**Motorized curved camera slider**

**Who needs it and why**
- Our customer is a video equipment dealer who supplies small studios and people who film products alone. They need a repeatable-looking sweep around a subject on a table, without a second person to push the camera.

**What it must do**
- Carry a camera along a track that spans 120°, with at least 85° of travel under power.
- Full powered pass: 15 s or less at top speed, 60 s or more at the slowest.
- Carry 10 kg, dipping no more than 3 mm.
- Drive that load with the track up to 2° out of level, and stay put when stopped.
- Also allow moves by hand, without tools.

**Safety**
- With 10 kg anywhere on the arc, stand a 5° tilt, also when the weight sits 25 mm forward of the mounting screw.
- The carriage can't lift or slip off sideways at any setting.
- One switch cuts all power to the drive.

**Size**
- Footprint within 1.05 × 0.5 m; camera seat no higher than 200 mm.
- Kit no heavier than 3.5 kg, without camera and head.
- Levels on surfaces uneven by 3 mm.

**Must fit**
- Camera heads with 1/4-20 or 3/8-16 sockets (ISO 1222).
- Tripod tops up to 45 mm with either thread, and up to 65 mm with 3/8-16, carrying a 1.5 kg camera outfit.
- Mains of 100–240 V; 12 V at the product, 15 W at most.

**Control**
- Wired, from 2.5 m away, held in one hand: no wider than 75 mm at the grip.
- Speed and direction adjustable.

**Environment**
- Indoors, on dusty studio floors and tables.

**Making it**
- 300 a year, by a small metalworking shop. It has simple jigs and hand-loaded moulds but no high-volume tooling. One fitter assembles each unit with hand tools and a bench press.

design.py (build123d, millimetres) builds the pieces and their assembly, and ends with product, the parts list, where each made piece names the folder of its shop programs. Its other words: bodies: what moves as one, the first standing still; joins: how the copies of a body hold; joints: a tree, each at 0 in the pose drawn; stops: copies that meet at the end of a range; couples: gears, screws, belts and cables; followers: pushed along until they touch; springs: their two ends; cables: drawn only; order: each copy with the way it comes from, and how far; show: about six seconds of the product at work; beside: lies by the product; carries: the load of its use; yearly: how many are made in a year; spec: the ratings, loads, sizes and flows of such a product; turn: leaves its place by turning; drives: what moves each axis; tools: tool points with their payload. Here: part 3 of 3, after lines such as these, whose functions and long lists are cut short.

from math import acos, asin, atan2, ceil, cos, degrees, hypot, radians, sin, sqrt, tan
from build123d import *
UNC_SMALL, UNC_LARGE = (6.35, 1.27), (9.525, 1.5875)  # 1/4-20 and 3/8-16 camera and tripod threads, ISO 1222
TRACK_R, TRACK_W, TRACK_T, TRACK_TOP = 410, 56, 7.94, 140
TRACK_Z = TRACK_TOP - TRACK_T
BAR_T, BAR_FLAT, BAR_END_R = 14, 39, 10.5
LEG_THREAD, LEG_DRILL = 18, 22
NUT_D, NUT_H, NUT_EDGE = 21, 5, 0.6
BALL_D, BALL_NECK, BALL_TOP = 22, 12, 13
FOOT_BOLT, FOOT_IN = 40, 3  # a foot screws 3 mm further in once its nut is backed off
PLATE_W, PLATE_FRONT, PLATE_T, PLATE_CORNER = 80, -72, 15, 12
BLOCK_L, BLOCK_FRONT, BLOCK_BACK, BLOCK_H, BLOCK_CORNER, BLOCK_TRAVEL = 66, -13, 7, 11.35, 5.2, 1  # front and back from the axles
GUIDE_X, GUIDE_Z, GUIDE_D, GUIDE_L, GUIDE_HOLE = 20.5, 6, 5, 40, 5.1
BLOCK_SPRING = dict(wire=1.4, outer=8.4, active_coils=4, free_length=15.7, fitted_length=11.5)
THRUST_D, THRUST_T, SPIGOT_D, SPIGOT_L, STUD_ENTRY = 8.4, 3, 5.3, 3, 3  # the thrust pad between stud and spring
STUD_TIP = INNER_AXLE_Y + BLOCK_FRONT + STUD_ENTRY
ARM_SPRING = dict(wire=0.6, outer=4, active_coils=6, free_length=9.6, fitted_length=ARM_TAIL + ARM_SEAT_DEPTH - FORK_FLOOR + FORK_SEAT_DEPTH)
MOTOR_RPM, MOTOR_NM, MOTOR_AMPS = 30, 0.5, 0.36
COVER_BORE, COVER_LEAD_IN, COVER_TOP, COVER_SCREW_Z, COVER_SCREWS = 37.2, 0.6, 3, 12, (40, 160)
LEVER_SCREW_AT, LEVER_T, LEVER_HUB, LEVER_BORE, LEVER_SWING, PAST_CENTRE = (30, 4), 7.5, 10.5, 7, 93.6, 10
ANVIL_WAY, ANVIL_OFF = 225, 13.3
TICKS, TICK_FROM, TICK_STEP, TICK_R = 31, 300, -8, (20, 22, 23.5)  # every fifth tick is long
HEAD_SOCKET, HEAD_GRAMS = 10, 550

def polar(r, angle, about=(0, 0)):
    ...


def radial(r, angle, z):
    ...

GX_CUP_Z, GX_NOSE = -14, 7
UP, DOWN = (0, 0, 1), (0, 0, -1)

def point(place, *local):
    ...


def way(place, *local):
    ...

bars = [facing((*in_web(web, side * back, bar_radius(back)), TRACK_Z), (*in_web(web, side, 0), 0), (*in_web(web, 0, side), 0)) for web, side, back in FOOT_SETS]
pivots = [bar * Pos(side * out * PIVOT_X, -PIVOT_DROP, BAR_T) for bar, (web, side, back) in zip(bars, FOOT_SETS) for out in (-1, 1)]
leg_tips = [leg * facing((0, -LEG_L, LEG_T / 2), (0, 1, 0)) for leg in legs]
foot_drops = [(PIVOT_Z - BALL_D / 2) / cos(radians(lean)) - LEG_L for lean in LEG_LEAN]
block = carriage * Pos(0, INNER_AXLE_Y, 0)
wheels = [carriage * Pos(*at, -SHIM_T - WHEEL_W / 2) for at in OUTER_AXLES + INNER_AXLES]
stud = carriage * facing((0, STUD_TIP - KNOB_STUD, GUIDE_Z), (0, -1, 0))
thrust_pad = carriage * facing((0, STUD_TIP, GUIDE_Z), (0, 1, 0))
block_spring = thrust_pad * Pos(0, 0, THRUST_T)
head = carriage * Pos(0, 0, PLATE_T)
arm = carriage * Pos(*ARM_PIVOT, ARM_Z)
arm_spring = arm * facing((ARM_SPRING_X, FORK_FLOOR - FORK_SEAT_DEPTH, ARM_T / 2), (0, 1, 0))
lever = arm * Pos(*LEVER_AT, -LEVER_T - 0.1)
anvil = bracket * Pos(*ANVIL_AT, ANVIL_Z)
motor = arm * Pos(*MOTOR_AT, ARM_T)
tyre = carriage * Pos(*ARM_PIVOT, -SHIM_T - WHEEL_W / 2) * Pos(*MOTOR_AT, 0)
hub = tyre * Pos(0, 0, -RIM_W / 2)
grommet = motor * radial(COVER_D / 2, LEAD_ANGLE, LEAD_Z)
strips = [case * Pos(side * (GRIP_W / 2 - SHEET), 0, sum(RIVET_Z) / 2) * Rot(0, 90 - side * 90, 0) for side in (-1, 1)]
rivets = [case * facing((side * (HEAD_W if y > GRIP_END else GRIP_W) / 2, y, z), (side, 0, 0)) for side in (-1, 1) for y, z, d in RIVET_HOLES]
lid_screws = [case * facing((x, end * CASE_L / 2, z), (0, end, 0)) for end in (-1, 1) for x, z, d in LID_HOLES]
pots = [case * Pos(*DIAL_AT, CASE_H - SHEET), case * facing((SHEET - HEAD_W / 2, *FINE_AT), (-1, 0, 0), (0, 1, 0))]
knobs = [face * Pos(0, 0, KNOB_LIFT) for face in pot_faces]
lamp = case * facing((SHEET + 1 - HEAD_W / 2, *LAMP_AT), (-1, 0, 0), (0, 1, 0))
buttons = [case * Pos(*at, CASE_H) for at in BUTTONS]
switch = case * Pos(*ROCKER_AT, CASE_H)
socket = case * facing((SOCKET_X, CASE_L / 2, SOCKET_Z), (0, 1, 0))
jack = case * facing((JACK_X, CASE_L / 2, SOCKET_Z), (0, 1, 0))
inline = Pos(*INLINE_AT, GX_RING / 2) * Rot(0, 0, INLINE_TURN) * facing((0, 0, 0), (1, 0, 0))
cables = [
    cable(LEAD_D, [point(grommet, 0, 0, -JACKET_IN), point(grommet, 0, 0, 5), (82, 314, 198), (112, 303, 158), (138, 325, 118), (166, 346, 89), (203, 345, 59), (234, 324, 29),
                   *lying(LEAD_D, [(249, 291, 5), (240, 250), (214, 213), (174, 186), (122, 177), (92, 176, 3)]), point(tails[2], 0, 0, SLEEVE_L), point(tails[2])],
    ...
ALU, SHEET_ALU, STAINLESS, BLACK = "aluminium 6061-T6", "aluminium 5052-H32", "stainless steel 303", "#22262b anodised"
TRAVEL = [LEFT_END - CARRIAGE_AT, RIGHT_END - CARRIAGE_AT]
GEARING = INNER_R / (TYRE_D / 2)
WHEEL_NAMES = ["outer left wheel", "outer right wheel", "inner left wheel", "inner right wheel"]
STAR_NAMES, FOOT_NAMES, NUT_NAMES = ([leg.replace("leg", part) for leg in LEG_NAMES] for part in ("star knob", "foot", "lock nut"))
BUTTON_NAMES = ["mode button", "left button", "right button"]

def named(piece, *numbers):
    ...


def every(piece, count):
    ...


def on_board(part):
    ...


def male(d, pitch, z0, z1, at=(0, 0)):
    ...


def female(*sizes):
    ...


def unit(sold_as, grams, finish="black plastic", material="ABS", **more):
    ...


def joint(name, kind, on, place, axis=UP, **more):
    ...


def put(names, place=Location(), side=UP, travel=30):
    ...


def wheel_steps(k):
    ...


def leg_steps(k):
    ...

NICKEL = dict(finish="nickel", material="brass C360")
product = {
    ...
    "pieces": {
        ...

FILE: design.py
        "Inline socket": unit("GX16 two-pole in-line socket 7 A, keyed", 17, threads=[male(16, 1, 0, -GX_NOSE)], **NICKEL),
        "Cable sleeve": unit("heat-shrink sleeve, glue-lined", 0.4, "black rubber", "rubber"),
        "Hank band": unit("rubber band", 0.5, "#d9b13b rubber", "rubber"),
        "Supply header": unit("JST VH two-pole header 10 A", 0.6, "white plastic", "PA6"),
        "Supply plug": unit("JST VH two-pole plug 10 A, keyed, with latch", 0.8, "white plastic", "PA6"),
        "Bridge header": unit("JST PH two-pole header 2 A", 0.2, "white plastic", "PA6"),
        "Bridge plug": unit("JST PH two-pole plug 2 A, keyed", 0.2, "white plastic", "PA6"),
        "Two pole header": unit("JST XH two-pole header 3 A", 0.3, "white plastic", "PA6"),
        "Two pole plug": unit("JST XH two-pole plug 3 A, keyed", 0.3, "white plastic", "PA6"),
        "Three pole header": unit("JST XH three-pole header 3 A", 0.4, "white plastic", "PA6"),
        "Three pole plug": unit("JST XH three-pole plug 3 A, keyed", 0.4, "white plastic", "PA6"),
        "DC plug": unit("barrel plug 5.5 x 2.1, centre positive, moulded on the adapter's lead", 5, material="PVC"),
        "Adapter": unit("desktop power adapter 100-240 V to 12 V 5 A, double insulated, fused", 290, "#34363b plastic"),
        "Mains plug": unit("two-pin mains plug, moulded on the adapter's cord", 20, material="PVC"),
        "Tilt head": unit("folding Z tilt head with a 1/4-20 stud", HEAD_GRAMS, BLACK, ALU, threads=[female(*UNC_LARGE, 0, HEAD_SOCKET)]),
        "Camera": unit("DSLR camera with zoom lens", 850, "#26272a plastic", prop=True),
    },
    "bodies": {
        "frame": ["Track-1"],
        "carriage": ["Carriage plate-1", *every("Guide pin", 2), *every("Inner ring", 4), *every("Wheel spacer", 4), *every("Axle screw", 2), "Small camera screw-1", "Thread bush-1",
                     "Bubble level-1", "Tilt head-1", "Camera-1", "Bracket-1", "Bracket bolt-1", "Pivot screw-1", "Arm bush-1", "Anvil pin-1", "Anvil inner ring-1", "Arm spring-1"],
        "adjuster": ["Slide block-1", "Block spring-1", *named("Inner ring", 5, 6, 7, 8), *named("Wheel spacer", 5, 6, 7, 8), *named("Axle screw", 3, 4)],
        "clamp knob": ["Knob stud-1", "Clamp knob-1", "Jam nut-1", "Knob washer-1"],
        "thrust pad": ["Thrust pad-1"],
        **{name: [f"Wheel-{k + 1}", *named("Outer ring", 2 * k + 1, 2 * k + 2)] for k, name in enumerate(WHEEL_NAMES)},
        "motor arm": ["Motor arm-1", "Lever pin-1", "Lever screw-1", "Gear motor-1", *every("Motor screw", 3), "Motor cover-1", *every("Cover screw", 2), "Grommet-1",
                      "Crimp ring-1", "Two pole plug-5"],
        "lever": ["Lever-1"],
        "anvil": ["Anvil outer ring-1"],
        "roller": ["Motor shaft-1", "Roller hub-1", "Tyre-1", "Hub screw-1"],
        **{name: [f"Foot bolt-{k + 1}", f"Ball foot-{k + 1}"] for k, name in enumerate(FOOT_NAMES)},
        **{name: [f"Foot nut-{k + 1}"] for k, name in enumerate(NUT_NAMES)},
        **{name: [f"Star knob-{k + 1}"] for k, name in enumerate(STAR_NAMES)},
        "speed dial": ["Potentiometer shaft-1", "Speed dial-1", "Knob screw-1"],
        "fine knob": ["Potentiometer shaft-2", "Fine knob-1", "Knob screw-2"],
        **{name: [f"Button cap-{k + 1}"] for k, name in enumerate(BUTTON_NAMES)},
        "power switch": ["Rocker-1"],
    },
    "joins": [
        *[[f"Ball foot-{k}", f"Foot bolt-{k}", "overmould"] for k in range(1, 7)],
        *[[f"Lock pin-{k}", f"Crossbar-{(k + 1) // 2}", "press"] for k in range(1, 7)],
        *[[f"Outer ring-{k}", f"Wheel-{(k + 1) // 2}", "press"] for k in range(1, 9)],
        *[[pin, "Carriage plate-1", "glue"] for pin in every("Guide pin", 2)],  # retaining compound
        ["Anvil pin-1", "Bracket-1", "press"],
        ["Anvil inner ring-1", "Anvil pin-1", "glue"],  # retaining compound, on the journal only
        ["Tyre-1", "Roller hub-1", "overmould"], ["Bubble level-1", "Carriage plate-1", "glue"],
        ["Grommet-1", "Motor cover-1", "snap"], ["Crimp ring-1", "Grommet-1", "crimp"],
        # Nuts and stand-offs are clinched: pressing them in makes the sheet flow into their grooves
        *[[part, "Back plate-1", "press"] for part in every("Clinch nut", 4) + every("Standoff", 4)],
        *[[foot, "Back plate-1", "glue"] for foot in every("Rubber foot", 4)],
        *[[part, "Board-1", "solder"] for part in on_board("header")],
        *[[part, plug, "snap" if plug == "Supply plug-1" else "press"] for part, plug in zip(on_board("header"), on_board("plug"))],
        ["Lamp-1", "Case-1", "glue"], ["Rocker switch-1", "Case-1", "snap"], ["DC plug-1", "Power jack-1", "press"], ["Two pole plug-5", "Gear motor-1", "press"],
        # The sleeves are shrunk on hot, and their lining glues them
        ["Cable sleeve-1", "Motor plug-1", "glue"], ["Cable sleeve-2", "Motor plug-2", "glue"], ["Cable sleeve-3", "Inline socket-1", "glue"],
    ],
    "joints": [
        joint("carriage", "hinge", "frame", Pos(0, 0, TRACK_Z + TRACK_T / 2), DOWN, range=TRAVEL),
        joint("clamp knob", "screw", "carriage", stud, pitch=1, range=[0, 360 * ceil(STUD_TIP - PLATE_FRONT + 1)], comes_out=True),
        joint("adjuster", "slide", "carriage", block * Pos(0, 0, GUIDE_Z), (0, 1, 0), range=[-BLOCK_TRAVEL, 0]),
        joint("thrust pad", "slide", "adjuster", thrust_pad, range=[-STUD_ENTRY - BLOCK_TRAVEL, BLOCK_TRAVEL]),
        *[joint(name, "hinge", "carriage" if k < 2 else "adjuster", wheels[k]) for k, name in enumerate(WHEEL_NAMES)],
        joint("motor arm", "hinge", "carriage", arm, range=[-9.5, 0.3]),
        joint("anvil", "hinge", "carriage", anvil),
        # No spring draws the lever home: the hand pushes it past centre, where friction and the tyre's force keep it
        joint("lever", "hinge", "motor arm", lever, range=[-LEVER_SWING, 0], holds_by=["Lever-1", "Anvil outer ring-1"]),
        joint("roller", "hinge", "motor arm", tyre),
        *[joint(name, "screw", "frame", pivot, pitch=1, range=[0, 360 * BAR_T], comes_out=True) for name, pivot in zip(STAR_NAMES, pivots)],
        *[joint(name, "screw", "frame", leg_tips[k], DOWN, pitch=1, range=[-360 * FOOT_IN, 360 * LEG_THREAD], after={NUT_NAMES[k]: 360 * (FOOT_IN + 1)}, comes_out=True, lifted=True)
          for k, name in enumerate(FOOT_NAMES)],
        *[joint(name, "screw", FOOT_NAMES[k], leg_tips[k], DOWN, pitch=1, range=[0, 360 * (foot_drops[k] - BALL_TOP - NUT_H)]) for k, name in enumerate(NUT_NAMES)],
        joint("speed dial", "hinge", "frame", pots[0], range=[0, TICK_FROM]),
        joint("fine knob", "hinge", "frame", pots[1], range=[-150, 150]),
        *[joint(name, "slide", "frame", button, DOWN, range=[0, 2]) for name, button in zip(BUTTON_NAMES, buttons)],
        joint("power switch", "hinge", "frame", switch * Pos(0, 0, 1), (1, 0, 0), range=[0, 18]),
    ],
    "stops": [
        {"joint": "carriage", "at": TRAVEL[0], "between": ["Carriage plate-1", "Stop sleeve-1"]},
        {"joint": "carriage", "at": TRAVEL[1], "between": ["Motor arm-1", "Stop sleeve-2"]},
        {"joint": "adjuster", "at": -BLOCK_TRAVEL, "between": ["Slide block-1", "Carriage plate-1"]},
        {"joint": "adjuster", "at": 0, "between": ["Wheel-3", "Track-1"]},
        {"joint": "lever", "at": 0, "between": ["Lever-1", "Anvil outer ring-1"]},
        {"joint": "lever", "at": -LEVER_SWING, "between": ["Lever-1", "Bracket-1"]},
    ],
    "couples": [
        # The roller drives the carriage while the lever is shut.
        {"follows": "roller", "drive": "carriage", "between": ["Tyre-1", "Track-1"], "friction": True},
        *[{"follows": name, "drive": "carriage", "between": [f"Wheel-{k + 1}", "Track-1"], "friction": True, "crossed": "outer" in name} for k, name in enumerate(WHEEL_NAMES)],
    ],
    "followers": [
        {"joint": "thrust pad", "between": ["Thrust pad-1", "Knob stud-1"], "toward": -1},
        {"joint": "motor arm", "between": ["Lever-1", "Anvil outer ring-1"], "toward": -1},
    ],
    "springs": [
        {"copy": "Block spring-1", "from": ["thrust pad", point(block_spring)], "to": ["adjuster", point(block_spring, 0, 0, BLOCK_SPRING["fitted_length"])]},
        {"copy": "Arm spring-1", "from": ["carriage", point(arm_spring)], "to": ["motor arm", point(arm_spring, 0, 0, ARM_SPRING["fitted_length"])]},
    ],
    # A dusty tyre slips at about 24 N, 9 N m about the arc's centre; where it grips better, the bridge's current limit holds the gearbox to its rated 0.5 N m, 28 N.
    "drives": [{"joint": "carriage", "by": ["Gear motor-1", "Motor shaft-1"], "rated": 8, "peak": 9, "speed": round(MOTOR_RPM * 6 / GEARING, 1), "brake": False}],
    "tools": [{"on": "Carriage plate-1", "at": point(head), "payload_kg": 10}],
    "carries": [{"on": ["Carriage plate-1"], "newtons": 98}],
    # Mains, 100-240 V: two-pin plug and cord to the adapter.
    # 12 V 5 A: adapter, barrel plug, jack, rocker switch (the stop: it cuts everything), J1 (JST VH, 10 A), 1.5 A resettable fuse and polarity diode on the board.
    # 5 V 0.1 A: regulator on the board, for the microcontroller, both potentiometers (J6, J7), the buttons (J3 to J5) and the mode lamp (D2), all on JST XH.
    # Motor: DRV8871 bridge limited to the rated 0.36 A, J2 (JST PH, 2 A), GX16 socket, 3 m extension, in-line connector, lead through the cover's grommet and crimp ring, plug on the motor.
    # There is no brake, encoder or limit switch: the gearbox holds the carriage, and at either stop the tyre slips or the motor stands at its rated current, with 1.3 W.
    # The microcontroller turns dial, knob and buttons into the bridge's pulses; its program is not part of the design
    "cables": cables,
    "beside": ["Case-1", "Adapter-1", "Mains plug-1", "Inline socket-1", "Hank band-1"],
    # The screws of axles, pivot and motor, the set screws, and the stud in its knob go in with thread locker; drive and foot sets stay removable
    "order": [
        put("Track-1"),
        *[wheel_steps(k) for k in range(4)],
        {"group": "arm", "steps": [put("Motor arm-1"), put("Arm bush-1")]},
        {"group": "roller", "steps": [put("Roller hub-1"), put("Tyre-1")]},
        {"group": "cover", "steps": [put("Motor cover-1"), put("Grommet-1", grommet), put("Crimp ring-1", grommet, DOWN, 10)]},
        {"group": "drive", "steps": [
            put("Bracket-1"), put(["Anvil inner ring-1", "Anvil outer ring-1"], arm_spring), put("Anvil pin-1", side=DOWN), put("Arm spring-1", arm_spring), put("@arm", arm_spring), put("Pivot screw-1"),
            {"put": ["Lever-1"], "path": [way(arm, *polar(6, ANVIL_WAY - 90), 0), way(arm, 0, 24, 0), way(arm, 0, 0, -30)]}, put("Lever pin-1", side=DOWN), put("Lever screw-1"),
            put(["Gear motor-1", "Motor shaft-1"]), put(every("Motor screw", 3), side=DOWN), put("@roller", side=DOWN), put("Hub screw-1", hub, (1, 0, 0)),
            put("Two pole plug-5"), put("@cover", travel=70), *[put(f"Cover screw-{k + 1}", motor * radial(0, angle, 0)) for k, angle in enumerate(COVER_SCREWS)]]},
        {"group": "block", "steps": [put("Slide block-1"), put("Block spring-1", stud), put("Thrust pad-1", stud)]},

        {"group": "knob", "steps": [put("Knob stud-1"), put("Jam nut-1", stud), put("Clamp knob-1", stud), put("Knob washer-1", stud, DOWN)]},
        {"group": "head", "steps": [put("Tilt head-1"), put("Thread bush-1", side=DOWN)]},
        {"group": "carriage", "steps": [
            put("Carriage plate-1"), put("Bubble level-1"), put("@block", side=DOWN), put(every("Guide pin", 2), stud, travel=50),
            put(named("Wheel spacer", 2, 4, 6, 8), side=DOWN), *[put(f"@{name}", side=DOWN) for name in WHEEL_NAMES], put(every("Axle screw", 4), side=DOWN),
            put("@drive", stud), put("Bracket bolt-1", stud), put("@knob", stud),
            # The head is the user's, who fits it later, turning the captive screw through a window of the track
            put("@head"), put("Small camera screw-1", side=DOWN)]},
        {"put": ["@carriage"], "turn": {"at": [0, 0, 0], "axis": [0, 0, -1], "angle": 75}, "from": [0, 0, 1], "travel": 40},
        put(every("Stop sleeve", 2)), put(every("Stop post", 2), travel=40),
        *[{"group": f"bar {n}", "steps": [put(f"Crossbar-{n}"), put(named("Lock pin", 2 * n - 1, 2 * n), bars[n - 1])]} for n in (1, 2, 3)],
        *[put(f"@bar {n}", side=DOWN) for n in (1, 2, 3)], put(every("Bar screw", 6), side=DOWN),
        put("Tripod seat-1", side=DOWN), put(every("Seat screw", 2), side=DOWN),
        *[step for k in range(6) for step in leg_steps(k)],
        {"group": "back", "steps": [
            put("Back plate-1"), put(every("Standoff", 4), side=DOWN), *[put(f"Clinch nut-{k + 1}", place, DOWN, 5) for k, place in enumerate(lid_screws)], put(every("Rubber foot", 4), side=DOWN),
            put("Board-1"), put(on_board("header")), put(every("Board screw", 4)), put(on_board("plug"))]},
        {"group": "controller", "steps": [
            put("Case-1"), *[put(f"Step strip-{k + 1}", place, (-1, 0, 0), 10) for k, place in enumerate(strips)], *[put(f"Rivet-{k + 1}", place) for k, place in enumerate(rivets)],
            put("Lamp-1", lamp, DOWN, 10), put(["Potentiometer-2", "Potentiometer shaft-2"], pots[1], DOWN, 20), put(["Potentiometer-1", "Potentiometer shaft-1"], side=DOWN), put("Light ring-1", pots[1]),
            *[put(f"{piece}-{k + 1}", pots[k]) for k in range(2) for piece in ["Potentiometer nut"]], put("Speed dial-1"), put("Fine knob-1", pots[1]),
            *[put(f"Knob screw-{k + 1}", knobs[k], (-1, 0, 0)) for k in range(2)],
            *[put([f"Push button-{k}", f"Button cap-{k}"]) for k in (1, 2, 3)], put(every("Button nut", 3), side=DOWN),
            put("Power jack-1", jack), put("Jack nut-1", jack, DOWN, 13), put("Motor socket-1", socket), put("Socket nut-1", socket, DOWN, 14), put(["Rocker switch-1", "Rocker-1"]),
            put("@back", side=DOWN), *[put(f"Lid screw-{k + 1}", place) for k, place in enumerate(lid_screws)],
            put("Motor plug-1", socket, travel=10), put("Cable sleeve-1", socket, travel=5), put("DC plug-1", jack, travel=12)]},
        put("@controller"),
        put("Inline socket-1"), put("Motor plug-2", inline, DOWN, 10), put("Cable sleeve-2", inline, DOWN, 5), put("Cable sleeve-3", inline, travel=5),
        put(["Adapter-1", "Mains plug-1", "Hank band-1"]),
        put("Camera-1"),
    ],
    "show": [
        {"move": {"lever": -LEVER_SWING}, "seconds": 0.4},
        {"move": {"lever": 0, "power switch": 18, "speed dial": 90}, "seconds": 0.6},
        {"move": {"left button": 2}, "seconds": 0.1},
        {"move": {"carriage": -48}, "seconds": 1.4},
        {"move": {"left button": 0, "right button": 2}, "seconds": 0.2},
        {"move": {"carriage": 47}, "seconds": 2.6},
        {"move": {"left button": 2, "right button": 0}, "seconds": 0.2},
        {"move": {"carriage": 0}, "seconds": 1.4},
        {"move": {"left button": 0}, "seconds": 0.1},
    ],
    "spec": {"grams": 3400 + HEAD_GRAMS, "volts": 12, "watts": 15, "mates": [["Tripod seat-1", "1/4-20"], ["Tripod seat-1", "3/8-16"]]},
}
